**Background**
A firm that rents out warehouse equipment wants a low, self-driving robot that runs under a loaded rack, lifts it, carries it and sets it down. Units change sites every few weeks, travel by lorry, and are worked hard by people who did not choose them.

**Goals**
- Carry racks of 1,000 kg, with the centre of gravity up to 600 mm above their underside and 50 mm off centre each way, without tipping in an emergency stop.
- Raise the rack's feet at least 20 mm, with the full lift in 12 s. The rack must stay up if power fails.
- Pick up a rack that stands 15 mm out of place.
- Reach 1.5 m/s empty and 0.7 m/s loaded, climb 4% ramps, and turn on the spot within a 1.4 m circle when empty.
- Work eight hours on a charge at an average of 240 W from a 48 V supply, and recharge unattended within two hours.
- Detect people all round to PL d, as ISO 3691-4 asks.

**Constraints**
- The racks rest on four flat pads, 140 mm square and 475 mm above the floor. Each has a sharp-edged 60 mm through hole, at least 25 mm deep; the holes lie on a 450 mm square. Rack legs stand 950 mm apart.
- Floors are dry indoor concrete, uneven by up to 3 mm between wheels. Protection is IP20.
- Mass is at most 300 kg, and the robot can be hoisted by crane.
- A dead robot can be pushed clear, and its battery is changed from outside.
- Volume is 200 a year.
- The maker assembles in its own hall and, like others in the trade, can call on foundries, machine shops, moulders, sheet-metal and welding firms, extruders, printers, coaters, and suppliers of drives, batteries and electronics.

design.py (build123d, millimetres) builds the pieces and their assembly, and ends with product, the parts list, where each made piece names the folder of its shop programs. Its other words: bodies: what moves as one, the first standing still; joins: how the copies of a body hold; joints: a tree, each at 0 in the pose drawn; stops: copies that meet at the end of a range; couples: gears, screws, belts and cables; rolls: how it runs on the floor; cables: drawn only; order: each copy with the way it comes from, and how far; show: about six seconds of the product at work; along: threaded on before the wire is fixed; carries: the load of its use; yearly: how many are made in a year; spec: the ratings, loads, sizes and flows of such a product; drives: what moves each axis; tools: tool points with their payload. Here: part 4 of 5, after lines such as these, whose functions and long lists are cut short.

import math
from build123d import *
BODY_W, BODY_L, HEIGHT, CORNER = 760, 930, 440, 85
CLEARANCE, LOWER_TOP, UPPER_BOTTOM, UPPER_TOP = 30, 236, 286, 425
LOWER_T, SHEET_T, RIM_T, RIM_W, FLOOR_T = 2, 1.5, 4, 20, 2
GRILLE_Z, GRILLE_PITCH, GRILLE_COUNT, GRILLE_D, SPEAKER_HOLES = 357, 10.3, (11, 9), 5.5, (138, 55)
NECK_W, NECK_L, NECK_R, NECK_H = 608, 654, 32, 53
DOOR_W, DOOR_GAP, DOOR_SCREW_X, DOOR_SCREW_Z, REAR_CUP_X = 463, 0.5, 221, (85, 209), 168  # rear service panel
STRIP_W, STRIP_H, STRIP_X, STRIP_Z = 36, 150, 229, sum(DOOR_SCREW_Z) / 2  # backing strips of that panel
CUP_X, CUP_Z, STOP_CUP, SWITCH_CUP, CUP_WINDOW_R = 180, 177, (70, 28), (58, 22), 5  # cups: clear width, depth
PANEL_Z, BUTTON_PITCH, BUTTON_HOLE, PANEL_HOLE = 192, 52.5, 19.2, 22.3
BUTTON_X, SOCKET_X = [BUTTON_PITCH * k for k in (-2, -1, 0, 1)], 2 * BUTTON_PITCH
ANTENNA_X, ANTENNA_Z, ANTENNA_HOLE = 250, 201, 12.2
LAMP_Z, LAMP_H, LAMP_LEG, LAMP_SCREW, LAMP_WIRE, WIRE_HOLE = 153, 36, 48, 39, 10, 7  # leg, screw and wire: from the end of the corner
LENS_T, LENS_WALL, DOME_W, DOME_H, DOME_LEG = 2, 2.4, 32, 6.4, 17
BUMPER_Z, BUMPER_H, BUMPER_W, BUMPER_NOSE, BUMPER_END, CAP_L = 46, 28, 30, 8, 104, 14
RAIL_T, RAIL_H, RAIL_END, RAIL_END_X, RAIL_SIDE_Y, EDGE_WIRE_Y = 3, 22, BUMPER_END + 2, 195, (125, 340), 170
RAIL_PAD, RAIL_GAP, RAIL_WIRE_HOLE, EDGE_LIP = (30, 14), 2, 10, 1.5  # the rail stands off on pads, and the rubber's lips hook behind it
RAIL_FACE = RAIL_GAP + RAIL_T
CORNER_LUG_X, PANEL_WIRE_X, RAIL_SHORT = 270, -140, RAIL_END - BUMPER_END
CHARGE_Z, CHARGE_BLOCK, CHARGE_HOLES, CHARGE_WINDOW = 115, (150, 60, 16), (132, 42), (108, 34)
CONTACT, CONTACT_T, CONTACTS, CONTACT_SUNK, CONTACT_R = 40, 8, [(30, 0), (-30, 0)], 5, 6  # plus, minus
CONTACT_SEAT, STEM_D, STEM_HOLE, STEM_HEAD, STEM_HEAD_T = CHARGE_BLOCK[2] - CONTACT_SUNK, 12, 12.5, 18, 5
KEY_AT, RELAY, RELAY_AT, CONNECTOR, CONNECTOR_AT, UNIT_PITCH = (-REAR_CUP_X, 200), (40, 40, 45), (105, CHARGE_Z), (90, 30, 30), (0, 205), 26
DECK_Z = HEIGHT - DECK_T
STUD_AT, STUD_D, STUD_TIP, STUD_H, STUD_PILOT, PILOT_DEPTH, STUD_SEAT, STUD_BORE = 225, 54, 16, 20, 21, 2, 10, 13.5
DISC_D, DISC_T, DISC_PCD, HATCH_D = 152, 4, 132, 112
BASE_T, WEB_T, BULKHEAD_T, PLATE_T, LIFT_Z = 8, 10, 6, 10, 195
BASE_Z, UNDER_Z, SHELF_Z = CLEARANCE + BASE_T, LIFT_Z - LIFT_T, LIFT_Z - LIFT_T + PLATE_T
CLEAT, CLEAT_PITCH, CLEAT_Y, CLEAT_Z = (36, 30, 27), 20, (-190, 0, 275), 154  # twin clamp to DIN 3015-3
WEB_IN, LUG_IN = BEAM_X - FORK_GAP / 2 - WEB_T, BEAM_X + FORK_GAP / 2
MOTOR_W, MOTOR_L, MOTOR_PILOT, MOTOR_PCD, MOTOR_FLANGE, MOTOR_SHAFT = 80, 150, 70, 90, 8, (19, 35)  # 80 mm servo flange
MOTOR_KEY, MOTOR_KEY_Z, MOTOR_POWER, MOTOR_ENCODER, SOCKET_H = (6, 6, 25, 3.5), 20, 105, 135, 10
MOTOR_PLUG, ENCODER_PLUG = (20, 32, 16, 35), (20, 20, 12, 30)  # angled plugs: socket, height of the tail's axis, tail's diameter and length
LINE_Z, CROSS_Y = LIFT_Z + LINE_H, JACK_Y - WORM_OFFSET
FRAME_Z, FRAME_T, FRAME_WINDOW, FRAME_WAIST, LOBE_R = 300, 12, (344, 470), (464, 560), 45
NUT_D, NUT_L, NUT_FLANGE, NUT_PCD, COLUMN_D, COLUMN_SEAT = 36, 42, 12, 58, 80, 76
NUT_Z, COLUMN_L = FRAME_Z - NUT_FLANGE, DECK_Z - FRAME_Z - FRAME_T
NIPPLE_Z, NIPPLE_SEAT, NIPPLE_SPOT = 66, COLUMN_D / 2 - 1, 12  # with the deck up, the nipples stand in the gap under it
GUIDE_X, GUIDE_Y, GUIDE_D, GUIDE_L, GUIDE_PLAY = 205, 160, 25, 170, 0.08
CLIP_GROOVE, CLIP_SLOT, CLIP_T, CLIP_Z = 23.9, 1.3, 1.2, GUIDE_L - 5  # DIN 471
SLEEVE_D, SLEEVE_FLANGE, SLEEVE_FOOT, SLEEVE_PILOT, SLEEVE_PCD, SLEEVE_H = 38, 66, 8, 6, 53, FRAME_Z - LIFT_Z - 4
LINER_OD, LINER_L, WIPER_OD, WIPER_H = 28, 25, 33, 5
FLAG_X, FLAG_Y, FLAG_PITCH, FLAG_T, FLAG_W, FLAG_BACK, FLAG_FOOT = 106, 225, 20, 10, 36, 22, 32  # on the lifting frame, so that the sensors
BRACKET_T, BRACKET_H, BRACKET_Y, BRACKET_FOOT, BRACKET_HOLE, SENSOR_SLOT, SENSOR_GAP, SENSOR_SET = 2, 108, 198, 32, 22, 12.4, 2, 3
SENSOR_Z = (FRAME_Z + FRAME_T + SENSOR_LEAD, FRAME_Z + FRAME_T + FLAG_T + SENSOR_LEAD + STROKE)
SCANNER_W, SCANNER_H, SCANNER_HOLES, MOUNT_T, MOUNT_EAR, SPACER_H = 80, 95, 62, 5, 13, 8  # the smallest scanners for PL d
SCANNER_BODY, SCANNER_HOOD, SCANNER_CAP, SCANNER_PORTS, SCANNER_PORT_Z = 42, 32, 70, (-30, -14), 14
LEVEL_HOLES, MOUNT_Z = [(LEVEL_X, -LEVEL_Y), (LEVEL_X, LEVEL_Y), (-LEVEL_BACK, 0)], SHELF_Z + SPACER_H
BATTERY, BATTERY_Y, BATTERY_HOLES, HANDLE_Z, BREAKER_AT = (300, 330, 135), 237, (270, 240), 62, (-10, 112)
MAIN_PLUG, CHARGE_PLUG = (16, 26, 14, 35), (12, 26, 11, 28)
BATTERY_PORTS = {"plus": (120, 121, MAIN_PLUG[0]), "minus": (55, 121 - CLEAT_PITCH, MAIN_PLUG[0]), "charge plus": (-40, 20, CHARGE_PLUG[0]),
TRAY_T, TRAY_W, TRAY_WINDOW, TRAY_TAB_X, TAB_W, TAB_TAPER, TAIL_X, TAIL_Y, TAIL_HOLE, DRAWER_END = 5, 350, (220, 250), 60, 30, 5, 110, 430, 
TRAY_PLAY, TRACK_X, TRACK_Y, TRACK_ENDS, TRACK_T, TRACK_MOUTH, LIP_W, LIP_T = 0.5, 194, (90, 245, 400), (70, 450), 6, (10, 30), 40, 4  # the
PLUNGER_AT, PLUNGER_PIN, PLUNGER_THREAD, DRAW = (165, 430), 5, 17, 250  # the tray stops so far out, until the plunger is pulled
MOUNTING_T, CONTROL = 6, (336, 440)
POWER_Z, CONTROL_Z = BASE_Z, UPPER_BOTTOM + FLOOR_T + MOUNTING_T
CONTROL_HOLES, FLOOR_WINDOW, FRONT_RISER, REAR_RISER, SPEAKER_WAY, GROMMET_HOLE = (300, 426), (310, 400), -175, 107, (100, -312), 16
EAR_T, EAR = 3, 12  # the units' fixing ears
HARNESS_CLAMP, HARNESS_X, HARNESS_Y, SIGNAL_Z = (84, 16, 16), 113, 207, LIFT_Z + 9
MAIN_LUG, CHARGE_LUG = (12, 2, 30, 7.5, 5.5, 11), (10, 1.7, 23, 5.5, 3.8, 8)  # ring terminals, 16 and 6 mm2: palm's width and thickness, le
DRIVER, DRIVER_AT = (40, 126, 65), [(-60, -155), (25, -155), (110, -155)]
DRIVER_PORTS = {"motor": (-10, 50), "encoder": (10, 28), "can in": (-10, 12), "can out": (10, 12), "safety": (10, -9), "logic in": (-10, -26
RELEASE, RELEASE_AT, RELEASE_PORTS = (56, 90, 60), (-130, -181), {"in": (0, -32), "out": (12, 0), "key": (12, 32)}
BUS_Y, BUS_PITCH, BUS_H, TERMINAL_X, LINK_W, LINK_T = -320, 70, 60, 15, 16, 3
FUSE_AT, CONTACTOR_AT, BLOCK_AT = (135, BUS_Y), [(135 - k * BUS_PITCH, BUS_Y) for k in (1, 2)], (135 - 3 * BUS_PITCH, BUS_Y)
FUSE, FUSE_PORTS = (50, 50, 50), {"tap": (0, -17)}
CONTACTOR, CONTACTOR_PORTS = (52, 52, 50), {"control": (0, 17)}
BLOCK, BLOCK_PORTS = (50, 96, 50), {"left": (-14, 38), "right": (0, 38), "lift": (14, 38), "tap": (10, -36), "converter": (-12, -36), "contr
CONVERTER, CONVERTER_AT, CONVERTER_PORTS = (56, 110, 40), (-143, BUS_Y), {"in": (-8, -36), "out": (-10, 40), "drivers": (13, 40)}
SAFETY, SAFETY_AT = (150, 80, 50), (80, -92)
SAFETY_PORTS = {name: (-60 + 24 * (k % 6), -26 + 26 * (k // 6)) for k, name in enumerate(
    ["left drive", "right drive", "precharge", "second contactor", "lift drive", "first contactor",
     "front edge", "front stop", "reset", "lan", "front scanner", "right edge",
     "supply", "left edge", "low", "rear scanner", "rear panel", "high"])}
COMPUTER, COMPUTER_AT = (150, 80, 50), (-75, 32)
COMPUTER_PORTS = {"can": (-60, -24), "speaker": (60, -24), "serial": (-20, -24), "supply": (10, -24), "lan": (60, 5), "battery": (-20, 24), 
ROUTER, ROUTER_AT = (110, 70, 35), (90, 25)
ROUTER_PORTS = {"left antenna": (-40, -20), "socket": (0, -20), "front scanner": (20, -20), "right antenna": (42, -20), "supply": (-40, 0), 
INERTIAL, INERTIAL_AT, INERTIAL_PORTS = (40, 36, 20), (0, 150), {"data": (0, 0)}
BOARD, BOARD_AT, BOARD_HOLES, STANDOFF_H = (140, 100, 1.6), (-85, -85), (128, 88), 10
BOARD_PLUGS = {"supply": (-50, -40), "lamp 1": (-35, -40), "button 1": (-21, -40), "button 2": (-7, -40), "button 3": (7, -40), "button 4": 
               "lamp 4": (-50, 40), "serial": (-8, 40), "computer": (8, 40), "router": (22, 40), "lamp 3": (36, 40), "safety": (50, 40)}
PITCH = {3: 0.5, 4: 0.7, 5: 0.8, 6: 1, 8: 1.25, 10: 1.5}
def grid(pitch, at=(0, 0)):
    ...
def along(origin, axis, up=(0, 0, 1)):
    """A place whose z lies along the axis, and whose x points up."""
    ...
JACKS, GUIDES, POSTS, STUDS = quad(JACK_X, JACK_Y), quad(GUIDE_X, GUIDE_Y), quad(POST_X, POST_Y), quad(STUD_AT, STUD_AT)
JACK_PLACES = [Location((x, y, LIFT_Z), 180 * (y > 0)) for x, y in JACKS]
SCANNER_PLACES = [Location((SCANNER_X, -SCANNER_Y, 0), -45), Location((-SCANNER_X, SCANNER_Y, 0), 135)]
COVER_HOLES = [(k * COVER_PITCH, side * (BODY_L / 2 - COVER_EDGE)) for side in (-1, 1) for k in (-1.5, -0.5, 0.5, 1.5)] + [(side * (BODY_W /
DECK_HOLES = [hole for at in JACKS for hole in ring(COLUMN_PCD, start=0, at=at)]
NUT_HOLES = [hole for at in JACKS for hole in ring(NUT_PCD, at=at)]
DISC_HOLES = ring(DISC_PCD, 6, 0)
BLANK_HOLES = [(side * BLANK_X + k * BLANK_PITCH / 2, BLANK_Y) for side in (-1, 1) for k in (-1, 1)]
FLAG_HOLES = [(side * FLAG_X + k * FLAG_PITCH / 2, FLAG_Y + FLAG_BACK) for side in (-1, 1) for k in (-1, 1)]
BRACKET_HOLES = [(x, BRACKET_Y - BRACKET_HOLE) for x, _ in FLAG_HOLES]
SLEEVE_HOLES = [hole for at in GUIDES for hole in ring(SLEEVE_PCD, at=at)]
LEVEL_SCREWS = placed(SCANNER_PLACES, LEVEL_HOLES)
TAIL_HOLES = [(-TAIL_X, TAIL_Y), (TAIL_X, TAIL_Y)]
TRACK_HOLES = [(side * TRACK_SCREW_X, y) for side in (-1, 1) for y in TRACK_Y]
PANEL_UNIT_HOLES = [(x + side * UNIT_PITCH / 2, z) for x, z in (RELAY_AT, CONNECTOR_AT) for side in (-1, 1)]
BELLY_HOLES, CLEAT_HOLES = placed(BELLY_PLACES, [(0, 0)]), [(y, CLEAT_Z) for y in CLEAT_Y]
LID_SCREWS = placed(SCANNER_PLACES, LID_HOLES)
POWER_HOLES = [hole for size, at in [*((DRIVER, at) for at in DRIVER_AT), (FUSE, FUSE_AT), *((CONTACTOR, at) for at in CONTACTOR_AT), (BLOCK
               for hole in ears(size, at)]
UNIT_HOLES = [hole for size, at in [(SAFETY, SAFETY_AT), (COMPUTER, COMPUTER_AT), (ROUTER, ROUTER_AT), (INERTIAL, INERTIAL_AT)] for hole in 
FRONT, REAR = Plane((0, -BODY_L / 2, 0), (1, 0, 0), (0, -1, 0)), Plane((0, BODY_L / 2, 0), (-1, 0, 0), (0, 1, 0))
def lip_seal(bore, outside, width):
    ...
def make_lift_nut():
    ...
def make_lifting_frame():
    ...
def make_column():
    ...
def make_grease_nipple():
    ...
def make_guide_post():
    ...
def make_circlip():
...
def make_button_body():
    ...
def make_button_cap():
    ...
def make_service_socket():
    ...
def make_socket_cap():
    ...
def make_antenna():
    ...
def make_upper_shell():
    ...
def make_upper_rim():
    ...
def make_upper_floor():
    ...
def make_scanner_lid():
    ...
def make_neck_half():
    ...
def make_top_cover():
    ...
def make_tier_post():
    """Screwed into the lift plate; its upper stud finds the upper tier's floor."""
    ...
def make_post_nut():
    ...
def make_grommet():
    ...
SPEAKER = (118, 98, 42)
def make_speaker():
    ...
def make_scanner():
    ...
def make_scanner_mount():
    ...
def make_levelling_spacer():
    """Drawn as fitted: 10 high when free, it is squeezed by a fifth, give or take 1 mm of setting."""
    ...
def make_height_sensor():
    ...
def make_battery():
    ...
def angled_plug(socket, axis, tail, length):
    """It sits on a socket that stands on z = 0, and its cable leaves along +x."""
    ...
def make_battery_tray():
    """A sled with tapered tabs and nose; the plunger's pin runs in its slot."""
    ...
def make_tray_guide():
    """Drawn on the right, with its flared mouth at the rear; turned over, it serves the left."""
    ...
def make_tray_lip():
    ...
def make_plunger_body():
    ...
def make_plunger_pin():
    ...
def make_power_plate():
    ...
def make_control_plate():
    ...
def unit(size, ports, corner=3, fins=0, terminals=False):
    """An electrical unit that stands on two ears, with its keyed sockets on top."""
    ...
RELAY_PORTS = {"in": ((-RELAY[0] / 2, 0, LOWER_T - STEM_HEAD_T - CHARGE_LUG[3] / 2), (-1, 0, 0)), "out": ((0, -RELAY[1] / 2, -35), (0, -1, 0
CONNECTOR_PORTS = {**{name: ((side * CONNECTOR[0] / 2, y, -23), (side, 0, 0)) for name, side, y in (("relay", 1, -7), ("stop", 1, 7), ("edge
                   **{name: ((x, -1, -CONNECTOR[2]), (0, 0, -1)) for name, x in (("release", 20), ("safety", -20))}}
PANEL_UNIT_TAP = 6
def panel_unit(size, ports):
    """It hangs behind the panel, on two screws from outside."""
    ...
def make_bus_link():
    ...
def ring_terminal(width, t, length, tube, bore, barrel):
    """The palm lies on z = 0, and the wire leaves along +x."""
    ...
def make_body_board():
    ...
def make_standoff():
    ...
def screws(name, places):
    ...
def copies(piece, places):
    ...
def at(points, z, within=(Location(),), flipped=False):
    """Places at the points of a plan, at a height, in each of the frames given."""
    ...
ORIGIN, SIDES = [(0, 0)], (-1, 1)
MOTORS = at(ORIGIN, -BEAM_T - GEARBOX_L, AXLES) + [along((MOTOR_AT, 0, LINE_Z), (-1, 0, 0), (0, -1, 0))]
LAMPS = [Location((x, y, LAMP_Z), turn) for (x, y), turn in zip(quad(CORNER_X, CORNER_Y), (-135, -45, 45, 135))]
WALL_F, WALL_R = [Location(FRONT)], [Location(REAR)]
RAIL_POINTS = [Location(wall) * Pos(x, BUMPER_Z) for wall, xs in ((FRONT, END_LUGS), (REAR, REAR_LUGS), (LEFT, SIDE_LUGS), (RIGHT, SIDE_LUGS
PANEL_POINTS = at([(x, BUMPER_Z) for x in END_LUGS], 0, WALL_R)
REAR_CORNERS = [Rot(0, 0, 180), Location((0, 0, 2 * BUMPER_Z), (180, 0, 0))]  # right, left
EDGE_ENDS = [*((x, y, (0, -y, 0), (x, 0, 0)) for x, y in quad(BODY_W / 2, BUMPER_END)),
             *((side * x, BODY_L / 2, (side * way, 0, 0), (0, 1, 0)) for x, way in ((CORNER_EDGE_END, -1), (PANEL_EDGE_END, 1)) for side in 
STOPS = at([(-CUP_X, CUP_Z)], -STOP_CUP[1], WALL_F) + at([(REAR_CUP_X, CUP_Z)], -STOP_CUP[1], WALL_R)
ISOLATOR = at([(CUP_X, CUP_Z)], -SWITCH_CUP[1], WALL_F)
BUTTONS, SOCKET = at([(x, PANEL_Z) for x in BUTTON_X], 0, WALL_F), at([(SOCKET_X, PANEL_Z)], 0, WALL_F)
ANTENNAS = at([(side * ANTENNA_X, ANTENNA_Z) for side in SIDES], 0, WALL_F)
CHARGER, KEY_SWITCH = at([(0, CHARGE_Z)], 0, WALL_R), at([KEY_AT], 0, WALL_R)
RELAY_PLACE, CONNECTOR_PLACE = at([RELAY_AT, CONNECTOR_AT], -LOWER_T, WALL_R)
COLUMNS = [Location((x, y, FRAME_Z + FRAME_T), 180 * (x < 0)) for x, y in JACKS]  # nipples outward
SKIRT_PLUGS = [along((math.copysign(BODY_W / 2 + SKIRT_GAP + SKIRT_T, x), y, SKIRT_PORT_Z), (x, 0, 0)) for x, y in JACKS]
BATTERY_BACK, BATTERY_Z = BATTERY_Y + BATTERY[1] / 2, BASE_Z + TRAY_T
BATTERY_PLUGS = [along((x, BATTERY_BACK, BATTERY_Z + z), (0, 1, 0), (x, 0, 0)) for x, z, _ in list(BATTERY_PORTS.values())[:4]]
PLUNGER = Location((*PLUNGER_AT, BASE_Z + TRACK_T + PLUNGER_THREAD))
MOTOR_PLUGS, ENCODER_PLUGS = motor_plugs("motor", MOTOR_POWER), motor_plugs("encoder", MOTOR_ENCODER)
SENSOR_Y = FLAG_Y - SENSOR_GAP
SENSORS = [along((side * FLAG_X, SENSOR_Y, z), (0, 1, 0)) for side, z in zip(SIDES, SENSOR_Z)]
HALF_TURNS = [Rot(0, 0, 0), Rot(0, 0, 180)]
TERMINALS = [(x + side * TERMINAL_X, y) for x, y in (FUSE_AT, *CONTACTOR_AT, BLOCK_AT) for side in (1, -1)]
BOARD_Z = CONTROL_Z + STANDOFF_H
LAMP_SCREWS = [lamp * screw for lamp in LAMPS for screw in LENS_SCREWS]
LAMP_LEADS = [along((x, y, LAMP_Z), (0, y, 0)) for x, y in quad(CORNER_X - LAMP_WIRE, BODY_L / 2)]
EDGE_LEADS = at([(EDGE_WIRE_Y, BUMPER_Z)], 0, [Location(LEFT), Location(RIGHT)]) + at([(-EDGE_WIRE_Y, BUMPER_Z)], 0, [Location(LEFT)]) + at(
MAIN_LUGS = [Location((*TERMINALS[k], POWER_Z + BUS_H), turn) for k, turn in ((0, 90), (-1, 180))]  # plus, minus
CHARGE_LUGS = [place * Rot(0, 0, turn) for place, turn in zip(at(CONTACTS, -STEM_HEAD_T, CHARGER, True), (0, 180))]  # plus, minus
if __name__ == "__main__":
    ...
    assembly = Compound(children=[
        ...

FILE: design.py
        *copies(make_guide_bush(), at(GUIDES, LIFT_Z - SLEEVE_PILOT + 1) + at(GUIDES, LIFT_Z + SLEEVE_H - WIPER_H - 2 - LINER_L)),  # Guide bush
        *copies(lip_seal(GUIDE_D, WIPER_OD, WIPER_H), at(GUIDES, LIFT_Z + SLEEVE_H - WIPER_H - 1)),  # Wiper
        *screws("Sleeve screw", at(SLEEVE_HOLES, LIFT_Z + SLEEVE_FOOT)),  # Sleeve screw
        *copies(make_lift_nut(), at(ORIGIN, NUT_Z - LIFT_Z, JACK_PLACES)),  # Lift nut
        Location((0, 0, FRAME_Z)) * make_lifting_frame(),  # Lifting frame-1
        *copies(make_guide_post(), at(GUIDES, FRAME_Z + PILOT_DEPTH - GUIDE_L)),  # Guide post
        *copies(make_circlip(), at(GUIDES, FRAME_Z + PILOT_DEPTH - GUIDE_L + CLIP_Z)),  # Guide circlip
        *screws("Guide screw", at(GUIDES, FRAME_Z + FRAME_T)),  # Guide screw
        *copies(make_column(), COLUMNS),  # Column
        *copies(make_grease_nipple(), [column * along((NIPPLE_SEAT, 0, NIPPLE_Z), (1, 0, 0)) for column in COLUMNS]),  # Grease nipple
        *screws("Column screw", at(NUT_HOLES, FRAME_Z + FRAME_T + COLUMN_SEAT)),  # Column screw
        Location((0, 0, DECK_Z)) * make_deck(),  # Deck-1
        Location() * make_skirt(),  # Skirt-1
        *copies(make_skirt_plug(), SKIRT_PLUGS),  # Skirt plug
        *copies(make_eye_nut(), at(STUDS, DECK_Z)),  # Eye nut
        *screws("Blanking screw", at(BLANK_HOLES, HEIGHT)),  # Blanking screw
        *screws("Deck screw", at(DECK_HOLES, HEIGHT)),  # Deck screw
        Location((0, 0, HEIGHT - DISC_T)) * make_disc(),  # Disc-1
        *screws("Disc screw", at(DISC_HOLES, HEIGHT)),  # Disc screw
        *copies(make_stud(), at(STUDS, HEIGHT)),  # Stud
        *screws("Stud screw", at(STUDS, HEIGHT + STUD_SEAT)),  # Stud screw
        *copies(make_flag(), at([(side * FLAG_X, FLAG_Y) for side in SIDES], FRAME_Z + FRAME_T)),  # Flag
        *screws("Flag screw", at(FLAG_HOLES, FRAME_Z + FRAME_T + FLAG_T)),  # Flag screw
        Location() * make_lower_shell(),  # Lower shell-1
        Location((0, 0, LOWER_TOP - SHEET_T - RIM_T)) * make_lower_rim(),  # Lower rim-1
        *copies(make_backing_strip(), [Location(REAR) * Rot(0, 0, turn) * Pos(STRIP_X, side * STRIP_Z, -LOWER_T - RIM_T) for turn, side in ((0, 1), (180, -1))]),  # Backing strip
        *copies(make_stop_cup(), at(ORIGIN, -SHEET_T, STOPS)),  # Stop cup
        ISOLATOR[0] * Pos(0, 0, -SHEET_T) * make_switch_cup(),  # Switch cup-1
        Location(REAR) * Pos(0, 0, -LOWER_T) * make_rear_panel(),  # Rear panel-1
        *screws("Panel screw", at(DOOR_HOLES + PANEL_UNIT_HOLES, 0, WALL_R)),  # Panel screw
        RELAY_PLACE * panel_unit(RELAY, RELAY_PORTS),  # Charge relay-1
        CONNECTOR_PLACE * panel_unit(CONNECTOR, CONNECTOR_PORTS),  # Panel connector-1
        KEY_SWITCH[0] * control_body(30, 9),  # Key switch body-1
        KEY_SWITCH[0] * make_key_lock(),  # Key switch lock-1
        KEY_SWITCH[0] * Pos(0, 0, -LOWER_T) * panel_nut(BARREL_D, 26, 5),  # Key switch nut-1
        KEY_SWITCH[0] * make_stop_contacts(),  # Key switch contacts-1
        CHARGER[0] * make_charge_block(),  # Charge block-1
        *screws("Block screw", at(grid(CHARGE_HOLES), CONTACT_SEAT, CHARGER)),  # Block screw
        *copies(clinch_nut(4), at(grid(CHARGE_HOLES), -LOWER_T, CHARGER, True)),  # Block nut
        *copies(make_charge_contact(), at(CONTACTS, CONTACT_SEAT, CHARGER)),  # Charge contact
        *copies(make_contact_stem(), at(CONTACTS, 0, CHARGER)),  # Contact stem
        *copies(ring_terminal(*CHARGE_LUG), CHARGE_LUGS),  # Charge terminal
        *screws("Contact screw", at(ORIGIN, CHARGE_LUG[1], CHARGE_LUGS)),  # Contact screw
        Location((0, 0, LOWER_TOP - SHEET_T)) * make_slot_cover(),  # Slot cover-1
        *screws("Cover screw", at(COVER_HOLES, LOWER_TOP) + at(COVER_HOLES, UPPER_TOP)),  # Cover screw
        Location() * make_bumper_rail(),  # Bumper rail-1
        *copies(make_corner_rail(), REAR_CORNERS),  # Corner rail
        Location(REAR) * Pos(0, BUMPER_Z, RAIL_GAP) * make_panel_rail(),  # Panel rail-1
        *copies(clinch_nut(5), at(ORIGIN, -LOWER_T, PANEL_POINTS, True)),  # Rail nut
        *copies(make_rail_pad(), RAIL_POINTS + PANEL_POINTS),  # Rail pad
        *screws("Rail screw", at(ORIGIN, RAIL_FACE, RAIL_POINTS + PANEL_POINTS)),  # Rail screw
        Location() * make_safety_edge(),  # Safety edge-1
        *copies(make_corner_edge(), REAR_CORNERS),  # Corner edge
        REAR_CORNERS[0] * make_panel_edge(),  # Panel edge-1
        *copies(make_bumper_cap(), [along((x, y, BUMPER_Z), way, out) for x, y, way, out in EDGE_ENDS]),  # Bumper cap
        *copies(make_led_strip(), LAMPS),  # LED strip
        *copies(make_lamp_lens(), LAMPS),  # Lamp lens
        *screws("Lamp screw", LAMP_SCREWS),  # Lamp screw
        *copies(clinch_nut(4), at(ORIGIN, -LENS_T - LOWER_T, LAMP_SCREWS, True)),  # Lamp nut
        *copies(make_lead_bush(), LAMP_LEADS + EDGE_LEADS),  # Lead bush
        *copies(control_body(29.5, 11), STOPS),  # Stop body
        *copies(make_stop_head(), STOPS),  # Stop head
        *copies(panel_nut(BARREL_D, 26, 5), at(ORIGIN, -SHEET_T, STOPS)),  # Stop nut
        *copies(make_stop_contacts(), STOPS),  # Stop contacts
        ISOLATOR[0] * control_body(44, 9),  # Isolator body-1
        ISOLATOR[0] * make_isolator_knob(),  # Isolator knob-1
        ISOLATOR[0] * Pos(0, 0, -SHEET_T) * panel_nut(BARREL_D, 26, 5),  # Isolator nut-1
        ISOLATOR[0] * make_isolator_contacts(),  # Isolator contacts-1
        *copies(make_button_body(), BUTTONS),  # Button body
        *copies(make_button_cap(), [BUTTONS[0], BUTTONS[3]]),  # Red button cap
        BUTTONS[1] * make_button_cap(),  # Green button cap-1
        BUTTONS[2] * make_button_cap(),  # Amber button cap-1
        *copies(panel_nut(19, 22, 3), at(ORIGIN, -LOWER_T, BUTTONS)),  # Button nut
        SOCKET[0] * make_service_socket(),  # Service socket-1
        SOCKET[0] * make_socket_cap(),  # Socket cap-1
        SOCKET[0] * Pos(0, 0, -LOWER_T) * panel_nut(BARREL_D, 26, 3),  # Socket nut-1
        *copies(make_antenna(), ANTENNAS),  # Antenna
        *copies(panel_nut(12, 17, 4), at(ORIGIN, -LOWER_T, ANTENNAS)),  # Antenna nut
        *copies(make_scanner_mount(), at(ORIGIN, MOUNT_Z, SCANNER_PLACES)),  # Scanner mount
        *copies(make_scanner(), at(ORIGIN, MOUNT_Z + MOUNT_T, SCANNER_PLACES)),  # Scanner
        *screws("Scanner screw", at(grid((SCANNER_HOLES, SCANNER_HOLES)), MOUNT_Z, SCANNER_PLACES, True)),  # Scanner screw
        *copies(make_levelling_spacer(), at(LEVEL_SCREWS, SHELF_Z)),  # Levelling spacer
        *screws("Levelling screw", at(LEVEL_SCREWS, MOUNT_Z + MOUNT_T)),  # Levelling screw
        *copies(make_tier_post(), at(POSTS, LIFT_Z)),  # Tier post
        *copies(make_post_nut(), at(POSTS, UPPER_BOTTOM + FLOOR_T)),  # Post nut
        Location((0, 0, UPPER_BOTTOM)) * make_upper_floor(),  # Upper floor-1
        *copies(clinch_nut(4), at(grid(CONTROL_HOLES) + LID_SCREWS, UPPER_BOTTOM, flipped=True)),  # Floor nut
        *copies(make_scanner_lid(), at(ORIGIN, UPPER_BOTTOM + FLOOR_T, SCANNER_PLACES)),  # Scanner lid
        *screws("Lid screw", at(LID_SCREWS, UPPER_BOTTOM + FLOOR_T + SHEET_T)),  # Lid screw
        *copies(make_neck_half(), at(ORIGIN, UPPER_BOTTOM - NECK_H, HALF_TURNS)),  # Neck half
        Location() * make_upper_shell(),  # Upper shell-1
        Location((0, 0, UPPER_TOP - SHEET_T - RIM_T)) * make_upper_rim(),  # Upper rim-1
        Location((0, 0, UPPER_TOP - SHEET_T)) * make_top_cover(),  # Top cover-1
        Location((*SPEAKER_WAY, UPPER_BOTTOM + FLOOR_T)) * make_grommet(),  # Grommet-1
        Location(FRONT) * Pos(0, GRILLE_Z, -SHEET_T) * make_speaker(),  # Speaker-1
        *screws("Speaker screw", at(grid(SPEAKER_HOLES, (0, GRILLE_Z)), 0, WALL_F)),  # Speaker screw
        Location((0, 0, BASE_Z)) * make_battery_tray(),  # Battery tray-1
        Location((0, BATTERY_Y, BATTERY_Z)) * make_battery(),  # Battery-1
        *copies(angled_plug(*MAIN_PLUG), BATTERY_PLUGS[:2]),  # Battery plug
        *copies(angled_plug(*CHARGE_PLUG), BATTERY_PLUGS[2:]),  # Charge plug
        *screws("Battery screw", at(grid(BATTERY_HOLES, (0, BATTERY_Y)), BASE_Z, flipped=True)),  # Battery screw
        *screws("Tray screw", at(TAIL_HOLES, BASE_Z + TRAY_T)),  # Tray screw
        *copies(make_tray_guide(), [Location((0, 0, BASE_Z + TRACK_T), (0, 180, 0)), Location((0, 0, BASE_Z))]),  # Tray guide
        *copies(make_tray_lip(), [Location((0, 0, BASE_Z + TRACK_T + LIP_T), (0, 180, 0)), Location((0, 0, BASE_Z + TRACK_T))]),  # Tray lip
        *screws("Track screw", at(TRACK_HOLES, BASE_Z + TRACK_T + LIP_T)),  # Track screw
        PLUNGER * make_plunger_body(),  # Plunger body-1
        PLUNGER * make_plunger_pin(),  # Plunger pin-1

        PLUNGER * Pos(0, 0, LIP_T + 5 - PLUNGER_THREAD) * panel_nut(10, 16, 5),  # Plunger nut-1
        Location((0, 0, POWER_Z - MOUNTING_T)) * make_power_plate(),  # Power plate-1
        *screws("Belly screw", at(BELLY_HOLES, POWER_Z - MOUNTING_T, flipped=True)),  # Belly screw
        *copies(unit(DRIVER, DRIVER_PORTS, fins=12), at(DRIVER_AT, POWER_Z)),  # Servo driver
        Location((*FUSE_AT, POWER_Z)) * unit(FUSE, FUSE_PORTS, terminals=True),  # Fuse holder-1
        *copies(unit(CONTACTOR, CONTACTOR_PORTS, 25, terminals=True), at(CONTACTOR_AT, POWER_Z)),  # Contactor
        Location((*BLOCK_AT, POWER_Z)) * unit(BLOCK, BLOCK_PORTS, terminals=True),  # Distribution block-1
        Location((*CONVERTER_AT, POWER_Z)) * unit(CONVERTER, CONVERTER_PORTS, fins=10),  # Converter-1
        Location((*RELEASE_AT, POWER_Z)) * unit(RELEASE, RELEASE_PORTS),  # Brake release unit-1
        *copies(make_bus_link(), at([(x - BUS_PITCH / 2, y) for x, y in (FUSE_AT, *CONTACTOR_AT)], POWER_Z + BUS_H)),  # Bus link
        *copies(ring_terminal(*MAIN_LUG), MAIN_LUGS),  # Main terminal
        *screws("Terminal screw", at(TERMINALS[1:-1], POWER_Z + BUS_H + LINK_T) + at(ORIGIN, MAIN_LUG[1], MAIN_LUGS)),  # Terminal screw
        Location((0, 0, CONTROL_Z - MOUNTING_T)) * make_control_plate(),  # Control plate-1
        *screws("Plate screw", at(grid(CONTROL_HOLES), CONTROL_Z)),  # Plate screw
        Location((*SAFETY_AT, CONTROL_Z)) * unit(SAFETY, SAFETY_PORTS),  # Safety controller-1
        Location((*COMPUTER_AT, CONTROL_Z)) * unit(COMPUTER, COMPUTER_PORTS, fins=8),  # Computer-1
        Location((*ROUTER_AT, CONTROL_Z)) * unit(ROUTER, ROUTER_PORTS),  # Router-1
        Location((*INERTIAL_AT, CONTROL_Z)) * unit(INERTIAL, INERTIAL_PORTS),  # Inertial unit-1
        *screws("Unit screw", at(POWER_HOLES, POWER_Z + EAR_T) + at(UNIT_HOLES, CONTROL_Z + EAR_T) + at(BRACKET_HOLES, CONTROL_Z + BRACKET_T)),  # Unit screw
        *copies(make_standoff(), at(grid(BOARD_HOLES, BOARD_AT), CONTROL_Z)),  # Standoff
        Location((*BOARD_AT, BOARD_Z)) * make_body_board(),  # Body board-1
        *screws("Board screw", at(grid(BOARD_HOLES, BOARD_AT), BOARD_Z + BOARD[2])),  # Board screw
        *copies(make_sensor_bracket(), [Location((side * FLAG_X, BRACKET_Y, CONTROL_Z), 180) for side in SIDES]),  # Sensor bracket
        *copies(make_height_sensor(), SENSORS),  # Height sensor
        *copies(panel_nut(12, 17, 4), at(ORIGIN, BRACKET_Y - SENSOR_Y, SENSORS, True) + at(ORIGIN, BRACKET_Y - BRACKET_T - SENSOR_Y, SENSORS)),  # Sensor nut
    ])


# Harness

def cable(d, finish, *points, to="frame"):
    """A cable along straight runs, bent at 3.5 diameters at each corner; its last bend and its end lie on the body named."""
    p = [Vector(point) for point in points]
    ways = [(b - a).normalized() for a, b in zip(p, p[1:])]
    through = [(p[0], ways[0])]
    for corner, u, v in zip(p[1:], ways, ways[1:]):
        reach = 3.5 * d * math.tan(math.radians(u.get_angle(v)) / 2)
        through += [(corner - u * reach, u), (corner + v * reach, v)]
    through.append((p[-1], ways[-1]))
    return {"d": d, "finish": f"{finish} rubber",
            "through": [[to if k >= len(through) - 2 else "frame", [round(c, 2) for c in point], [round(c, 4) for c in way]] for k, (point, way) in enumerate(through)]}


def sockets(place, ports, z):
    return {name: (place[0] + x, place[1] + y, z) for name, (x, y) in ports.items()}


def level(point, z):
    return point[0], point[1], z


def arch(a, b, z):
    return a, level(a, z), level(b, z), b


def rise(x, y, z, socket):
    """From the signal level up through a cable way, over and down into a socket."""
    return (x, y, SIGNAL_Z), (x, y, z), level(socket, z), socket


def point(place, x=0, y=0, z=0):
    return tuple((place * Pos(x, y, z)).position)


def tail(place, lug):
    """Where the wire leaves a ring terminal."""
    return point(place, lug[2] - lug[0] / 2, 0, lug[3] / 2)


def plug_tail(place, plug, lead=0):
    """Where the cable leaves an angled plug, or so far beyond."""
    return point(place, plug[3] + lead, 0, plug[1])


def leads(place, ports):
    """The mouths of a panel unit's sockets."""
    return {name: point(place, *(Vector(origin) + Vector(way) * SOCKET_H)) for name, (origin, way) in ports.items()}


def climb(x, z, socket):
    """From the power plate up through the front cable way, over and down into a socket."""
    return (x, B, z), level(socket, z), socket


LANE_X, F, B, R = WEB_IN - CLEAT[2] / 2, FRONT_RISER, FRONT_RISER + 11, REAR_RISER
left, right, hoist = (sockets(place, DRIVER_PORTS, POWER_Z + DRIVER[2] + SOCKET_H) for place in DRIVER_AT)
fuse, block = sockets(FUSE_AT, FUSE_PORTS, POWER_Z + BUS_H), sockets(BLOCK_AT, BLOCK_PORTS, POWER_Z + BUS_H)
contactors = [sockets(place, CONTACTOR_PORTS, POWER_Z + BUS_H)["control"] for place in CONTACTOR_AT]
converter, release = (sockets(place, ports, POWER_Z + size[2] + SOCKET_H) for size, place, ports in ((CONVERTER, CONVERTER_AT, CONVERTER_PORTS), (RELEASE, RELEASE_AT, RELEASE_PORTS)))
safety, computer, router, inertial = (sockets(place, ports, CONTROL_Z + size[2] + SOCKET_H) for size, place, ports in (
    (SAFETY, SAFETY_AT, SAFETY_PORTS), (COMPUTER, COMPUTER_AT, COMPUTER_PORTS), (ROUTER, ROUTER_AT, ROUTER_PORTS), (INERTIAL, INERTIAL_AT, INERTIAL_PORTS)))
board = sockets(BOARD_AT, BOARD_PLUGS, BOARD_Z + BOARD[2])
relay, connector = leads(RELAY_PLACE, RELAY_PORTS), leads(CONNECTOR_PLACE, CONNECTOR_PORTS)
plus, minus, charge_plus, charge_minus = (plug_tail(place, plug) for place, plug in zip(BATTERY_PLUGS, (MAIN_PLUG, MAIN_PLUG, CHARGE_PLUG, CHARGE_PLUG)))
battery_can = (BATTERY_PORTS["can"][0], BATTERY_BACK + SOCKET_H, BATTERY_Z + BATTERY_PORTS["can"][1])
lift_power, lift_encoder = (point(MOTORS[2], MOTOR_W / 2 + SOCKET_H, 0, -z) for z in (MOTOR_POWER, MOTOR_ENCODER))
plus_in, minus_in = (tail(place, MAIN_LUG) for place in MAIN_LUGS)
charge = [tail(place, CHARGE_LUG) for place in CHARGE_LUGS]
pole_in, pole_out = (point(ISOLATOR[0], side * ISOLATOR_POLE, 0, -BLOCK_DEPTH) for side in (1, -1))
lamps = [point(place) for place in LAMP_LEADS]
scanners = [[[point(place, -SCANNER_W / 2 - SOCKET_H - lead, y, MOUNT_Z + MOUNT_T + SCANNER_PORT_Z) for lead in (0, 14)] for y in SCANNER_PORTS] for place in SCANNER_PLACES]
edge_leads = [point(place, z=RAIL_FACE + 3) for place in EDGE_LEADS]

# Supply rails
#   48 V, battery (40 Ah, 54 A with all motors at their rating, 120 A for seconds): 16 mm2 from its 100 A breaker, behind the rear panel, through the isolator, both contactors and the
#     distribution block to the three servo drivers (4 mm2, 20 A rated and 60 A peak each); minus returns from the block to the battery. No fuse on the power plate needs changing
#   48 V, tapped in the fuse holder, 6 A: converter, and the block's precharge relay, which the safety controller closes for 0.5 s after a reset and reads back
#   54.75 V, charger, 27 A: 6 mm2 from the contacts through the charge relay and its 40 A fuse to the battery; the relay closes only at the dock, and drops with the isolator
#   24 V, converter, 10 A: body board, and from its fuses the computer (1.5 A), router (0.5 A), safety controller with scanners, sensors and coils (2 A), lamps (4 x 0.15 A);
#     and through the brake release unit the drivers' logic, encoders and brakes (2.5 A), which so stay alive and keep count in every stop
# Loads and inputs
#   Left, right and lift motor: its driver, by one cable for the phases and the 24 V brake and one for the safety encoder; the drivers hang on the computer's CAN bus
#   Each driver: the safety controller, by a cable of its own for stop request, torque-off and the encoder's repeat, and on the lift for the two limits
#   Stop buttons (2 NC), four edges, both scanners with their field inputs, both limit sensors, reset (the amber button's second contact), key switch, both contactors
#     with their mirror contacts, precharge relay, charge relay: safety controller; the computer asks it for a mode through the router
#   Four buttons, four lamps: body board, RS-485 to the computer;  speaker, inertial unit, battery's CAN: computer;  scanners' data, service socket, both antennas: router
# Stopping
#   The safety controller picks the scanners' fields from wheel speeds and lift height; the narrow ones, for entering a rack and for the dock, are allowed under 0.3 m/s only
#   Field: the motors ramp down and the contactors stay closed. Button, edge or a missed ramp: ramp, then torque-off, brakes and contactors, until the reset is pressed
#   The lift has its own torque-off; it runs at 6.25 mm/s, with speaker and lamps warning, and only while the fields are clear
#   Key at "manual": edges and fields are bridged, and a hold-to-run pendant in the service socket backs the robot off at 0.1 m/s or works the lift
#   Key at "release": with the contactors open, the release unit's own cell opens both wheel brakes, so that a dead robot can be pushed
# Leads to the power plate and the rear panel are 150 longer than drawn, so that these come off before they are unplugged; loops and straight plugs are left out
cables = [
    cable(8, "red", plus, (LANE_X, *plus[1:]), (LANE_X, -220, plus[2]), (pole_in[0], -300, CUP_Z), pole_in),
    cable(8, "red", pole_out, (pole_out[0], -255, CUP_Z), (plus_in[0], -255, plus_in[2]), plus_in),
    cable(8, "black", minus, (LANE_X, *minus[1:]), (LANE_X, -240, minus[2]), (150, BUS_Y, 160), (-150, BUS_Y, 160), (-150, BUS_Y, minus_in[2]), minus_in),
    cable(6, "red", charge[0], relay["in"]),
    cable(6, "red", relay["out"], level(relay["out"], charge_plus[2]), charge_plus),
    cable(6, "black", charge[1], (RELAY_AT[0], *charge[1][1:]), (RELAY_AT[0], *charge_minus[1:]), charge_minus),
    cable(4, "red", fuse["tap"], level(fuse["tap"], 122), (100, -365, 122), level(block["tap"], 122), block["tap"]),
    cable(6, "red", *arch(block["converter"], converter["in"], 128)),
    *(cable(9, "orange", *arch(block[name], driver["supply"], z)) for name, driver, z in (("left", left, 148), ("right", right, 160), ("lift", hoist, 148))),
    *(cable(d, colour, driver[port], level(driver[port], plug_tail(place, plug)[2]), plug_tail(place, plug), to=f"{hand} bogie")
      for d, colour, port, plug, places in ((9, "orange", "motor", MOTOR_PLUG, MOTOR_PLUGS), (6, "green", "encoder", ENCODER_PLUG, ENCODER_PLUGS))
      for hand, driver, place in zip(("left", "right"), (left, right), places)),
    *(cable(d, colour, plug, level(plug, LINE_Z), (socket[0], plug[1], LINE_Z), socket) for d, colour, plug, socket in ((9, "orange", hoist["motor"], lift_power), (6, "green", hoist["encoder"], lift_encoder))),
    *(cable(5, colour, *arch(a[f"{bus} out"], b[f"{bus} in"], 134)) for bus, colour in (("can", "purple"), ("logic", "blue")) for a, b in ((left, right), (right, hoist))),
    cable(5, "blue", *arch(converter["drivers"], release["in"], 130)),
    cable(5, "blue", *arch(release["out"], left["logic in"], 134)),
    cable(6, "blue", converter["out"], level(converter["out"], 150), (-148, F, 150), *rise(-148, F, 345, board["supply"])[1:]),
    cable(5, "purple", left["can in"], level(left["can in"], 160), (-74, F, 215), *rise(-74, F, 380, computer["can"])[1:]),
    cable(6, "yellow", left["safety"], level(left["safety"], 135), (-66, B, 170), (-66, B, 240), (20, B, 280), *climb(20, 375, safety["left drive"])),
    cable(6, "yellow", right["safety"], level(right["safety"], 135), (65, B, 170), (65, B, 215), (44, B, 270), *climb(44, 375, safety["right drive"])),
    cable(6, "yellow", hoist["safety"], *climb(hoist["safety"][0], 375, safety["lift drive"])),
    *(cable(4, "yellow", port, level(port, z), (lane, -245, z), (lane, B, z), *climb(lane, 375, safety[name]))
      for port, z, lane, name in ((block["control"], 114, 74, "precharge"), (contactors[1], 120, 82, "second contactor"), (contactors[0], 126, 140, "first contactor"))),
    cable(5, "yellow", point(STOPS[0], 0, 10, -BLOCK_DEPTH), (-CUP_X, -372, CUP_Z + 10), (-160, -340, SIGNAL_Z), (-128, -290, SIGNAL_Z), *rise(-128, F, 412, safety["front stop"])),
    cable(4, "yellow", point(BUTTONS[2], 5, 0, -BUTTON_DEPTH), (5, -415, PANEL_Z), (30, -385, PANEL_Z - 10), (82, -335, SIGNAL_Z), *rise(82, F, 384, safety["reset"])),
    cable(4, "yellow", edge_leads[0], (-345, -EDGE_WIRE_Y, BUMPER_Z), (-345, -110, SIGNAL_Z), (-120, -110, SIGNAL_Z), (-120, F, 235), *rise(-120, F, 404, safety["front edge"])[1:]),
    *(cable(4, "yellow", lead, (side * 345, EDGE_WIRE_Y, BUMPER_Z), (side * 345, R, SIGNAL_Z), *rise(side * 138, R, z, safety[name]))
      for lead, side, z, name in ((edge_leads[1], 1, 402, "right edge"), (edge_leads[2], -1, 402, "left edge"))),
    cable(4, "yellow", edge_leads[3], (-PANEL_WIRE_X, connector["edge"][1], BUMPER_Z), (-PANEL_WIRE_X, *connector["edge"][1:]), connector["edge"]),
    cable(5, "yellow", point(STOPS[1], 0, 10, -BLOCK_DEPTH), (-REAR_CUP_X, 370, CUP_Z + 10), (-115, 370, connector["stop"][2]), (-95, *connector["stop"][1:]), connector["stop"]),
    cable(5, "yellow", point(KEY_SWITCH[0], 0, 10, -BLOCK_DEPTH), (REAR_CUP_X, 395, KEY_AT[1] + 10), (105, 395, connector["key"][2]), (85, *connector["key"][1:]), connector["key"]),
    cable(4, "yellow", relay["coil"], level(relay["coil"], connector["relay"][2]), connector["relay"]),
    cable(6, "yellow", connector["safety"], (connector["safety"][0], 395, SIGNAL_Z), (118, 320, SIGNAL_Z), *rise(118, R, 412, safety["rear panel"])),
    cable(5, "yellow", connector["release"], (connector["release"][0], 395, SIGNAL_Z), (-80, 320, SIGNAL_Z), (-80, -95, SIGNAL_Z), level(release["key"], 160), release["key"]),
    cable(6, "yellow", *scanners[0][1], (134, -338, 222), (134, -290, SIGNAL_Z), *rise(134, F, 402, safety["front scanner"])),
    cable(6, "green", *scanners[0][0], (102, -360, 222), (102, -290, SIGNAL_Z), *rise(102, F, 419, router["front scanner"])),
    cable(6, "yellow", *scanners[1][1], (-92, 338, 222), (-92, 290, SIGNAL_Z), *rise(-92, R, 413, safety["rear scanner"])),
    cable(6, "green", *scanners[1][0], (130, 360, 222), (130, 290, SIGNAL_Z), *rise(130, R, 368, router["rear scanner"])),
    cable(5, "purple", battery_can, (battery_can[0], 431, battery_can[2]), (battery_can[0], 431, 190), (-120, 345, SIGNAL_Z), *rise(-120, R, 378, computer["battery"])),
    *(cable(4, "grey", point(place, z=-BUTTON_DEPTH), (x, -400, PANEL_Z), (lane, -335, SIGNAL_Z), *rise(lane, F, 334, board[f"button {k}"]))
      for k, (place, x, lane) in enumerate(zip(BUTTONS, BUTTON_X, range(-104, -79, 8)), 1)),
    cable(6, "green", point(SOCKET[0], z=-SOCKET_DEPTH), (SOCKET_X, -410, PANEL_Z), (92, -365, SIGNAL_Z), *rise(92, F, 419, router["socket"])),
    cable(3, "black", point(ANTENNAS[0], z=-ANTENNA_DEPTH), (-ANTENNA_X, -415, ANTENNA_Z), (-200, -370, 212), (-112, -335, 212), (-112, -290, SIGNAL_Z), *rise(-112, F, 387, router["left antenna"])),
    cable(3, "black", point(ANTENNAS[1], z=-ANTENNA_DEPTH), (ANTENNA_X, -430, ANTENNA_Z), (200, -400, 208), (112, -375, 208), (112, -290, SIGNAL_Z), *rise(112, F, 420, router["right antenna"])),
    cable(4, "grey", lamps[0], (-285, -425, LAMP_Z), (-215, -410, LAMP_Z), (-205, -345, SIGNAL_Z), (-137, -280, SIGNAL_Z), *rise(-137, F, 334, board["lamp 1"])),
    cable(4, "grey", lamps[1], (285, -430, LAMP_Z), (215, -415, LAMP_Z), (195, -375, SIGNAL_Z), (146, -290, SIGNAL_Z), (146, F, SIGNAL_Z), (146, F, 334), (146, -146, 334), (-20, -146, 334),
          level(board["lamp 2"], 334), board["lamp 2"]),
    cable(4, "grey", lamps[2], (285, 425, LAMP_Z), (265, 400, SIGNAL_Z), (146, 320, SIGNAL_Z), *rise(146, R, 390, board["lamp 3"])),
    cable(4, "grey", lamps[3], (-285, 430, LAMP_Z), (-212, 415, LAMP_Z), (-195, 370, SIGNAL_Z), (-146, 280, SIGNAL_Z), *rise(-146, R, 375, board["lamp 4"])),
    cable(4, "yellow", point(SENSORS[0], z=-SENSOR_L), (-FLAG_X, 140, SENSOR_Z[0]), (-FLAG_X, 140, 396), level(safety["low"], 396), safety["low"]),
    cable(4, "yellow", point(SENSORS[1], z=-SENSOR_L), (FLAG_X, 80, SENSOR_Z[1]), level(safety["high"], SENSOR_Z[1]), safety["high"]),
    cable(4, "grey", *arch(board["serial"], computer["serial"], 372)),
    cable(5, "blue", *arch(board["computer"], computer["supply"], 374)),
    cable(5, "blue", board["router"], level(board["router"], 359), (-40, -22, 359), (30, -22, 359), level(router["supply"], 359), router["supply"]),
    cable(5, "blue", *arch(board["safety"], safety["supply"], 374)),
    cable(6, "green", *arch(computer["lan"], router["lan"], 377)),
    cable(6, "green", *arch(safety["lan"], router["safety"], 377)),
    cable(4, "grey", *arch(inertial["data"], computer["inertial"], 372)),
    cable(4, "grey", (0, -BODY_L / 2 + SHEET_T + SPEAKER[2] + SOCKET_H, GRILLE_Z), (0, -380, GRILLE_Z), (*SPEAKER_WAY, GRILLE_Z), (*SPEAKER_WAY, 270), (32, F, 270), (32, F, 384), level(computer["speaker"], 384), computer["speaker"]),
]


# Product

def of(name, *numbers):
    return [f"{name}-{k}" for k in numbers]


def run(name, last, first=1):
    return of(name, *range(first, last + 1))


def nth(name, k, each):
    """The copies that belong to the k-th of several like assemblies."""
    return run(name, k * each, (k - 1) * each + 1)


def pairs(a, b, how):
    return [[x, y, how] for x, y in zip(a, b * len(a) if len(b) == 1 else b)]


def put(names, way=(0, 0, 1), travel=500, **more):
    return {"put": [names] if isinstance(names, str) else names, "from": list(way), "travel": travel, **more}


def first(names):
    return {"put": [names] if isinstance(names, str) else names}


def group(name, *steps):
    return {"group": name, "steps": list(steps)}


def hinge(name, on, place, axis, **more):
    return {"name": name, "type": "hinge", "on": on, "moves": name, "at": list(place), "axis": list(axis), **more}


def made(name, material, finish, threads=()):
    return {name: {"folder": name.lower().replace(" ", "_"), "material": material, "finish": finish, **({"threads": list(threads)} if threads else {})}}


def bought(name, sold_as, material, finish, grams, threads=(), **more):
    return {name: {"bought": sold_as, "material": material, "finish": finish, "grams": grams, **({"threads": list(threads)} if threads else {}), **more}}


def thread(male, d, start, end, pitch=None):
    return {"male": male, "d": d, "pitch": pitch or PITCH[d], "from": list(start), "to": list(end)}


def taps(d, points, z0, z1):
    return [thread(False, d, (x, y, z0), (x, y, z1)) for x, y in points]


def barrel(d, pitch, length, male=True):
    return [thread(male, d, (0, 0, 0), (0, 0, -length), pitch)]


S355, MILD, SHEET, C45, ALLOY, AL, AL_SHEET = "structural steel S355", "mild steel S235", "steel DC01", "steel C45", "alloy steel 42CrMo4", "aluminium 6061-T6", "aluminium 5052-H32"
FRAME_PAINT, SHELL_PAINT, DECK_PAINT, HUB_STEEL = "#2e3033 paint", "#cfcfc9 paint", "#4d4043 paint", "zinc steel"
CASTOR = "twin-wheel swivel castor, 75 polyurethane, top plate 100 x 85, 400 kg"
WHEEL_MOTOR = "servo motor 48 V 750 W, 2.39 N m at 3000 rpm, 80 flange, with 4 N m brake and safety encoder"
LIFT_MOTOR = "servo motor 48 V 600 W, 1.91 N m at 3000 rpm, 80 flange, with brake and multi-turn absolute safety encoder"
WHEEL_GEARBOX = "planetary gearbox size 80, two stages, 15:1, hollow keyed output 25, 110 N m"
# Handed gearboxes. Seen from above, with the worm beyond the screw, a jack's stub is on the right (A) or the left (B);
# with the pinion beyond the through shaft, a bevel gearbox's crown wheel is on the right (A) or the left (B)
JACK_GEARBOX = "worm gearbox for a screw jack, hand {}, centres 32, 10:1, right-hand worm, plain stub 14 on the {}, hollow keyed output 18, 10 kN, dowelled foot"
BEVEL_GEARBOX = "spiral bevel gearbox size 84, hand {}, 2:1, crown wheel on the {}, through shaft 14, dowelled foot"
GEARBOX_HANDS = {"": ("A", "right"), " B": ("B", "left")}
CENTRE_GEARBOX = "spiral bevel gearbox size 84, 2:1, through shaft 14, 80 servo flange, dowelled foot"
WHEEL_BEARING, THRUST_BEARING = "deep groove ball bearing 6208 C4, 40 x 80 x 18", "thrust ball bearing 51105, 25 x 42 x 11"
STOP_BUTTON, MAIN_SWITCH = "low emergency stop button for a 22 mm hole, mushroom head 40, twist release, two NC contacts", "battery isolator switch 60 V 125 A, rotary, 22 mm hole"
PUSH_BUTTON, PANEL_SOCKET = "stainless push button switch for a 19 mm hole, momentary, two contacts, coloured cap, lit 24 V", "panel socket RJ45, 22 mm hole, with rubber cap"
PUCK, PROXIMITY = "Wi-Fi cabinet antenna 48 x 17, M12 stud", "inductive safety proximity sensor M12, 24 V, 4 mm range"
KEY, INDEX_PLUNGER = "key selector switch for a 22 mm hole, three positions, two NO contacts", "index plunger M10x1, pin 5, travel 5, with rest position"
EDGE = "clip-on contact safety edge 28 x 30, 8k2, made to length"
TERMINAL_TAPS = taps(6, [(-TERMINAL_X, 0), (TERMINAL_X, 0)], BUS_H, BUS_H - 14)
PANEL_UNIT_TAPS = taps(4, [(-UNIT_PITCH / 2, 0), (UNIT_PITCH / 2, 0)], 0, -PANEL_UNIT_TAP)
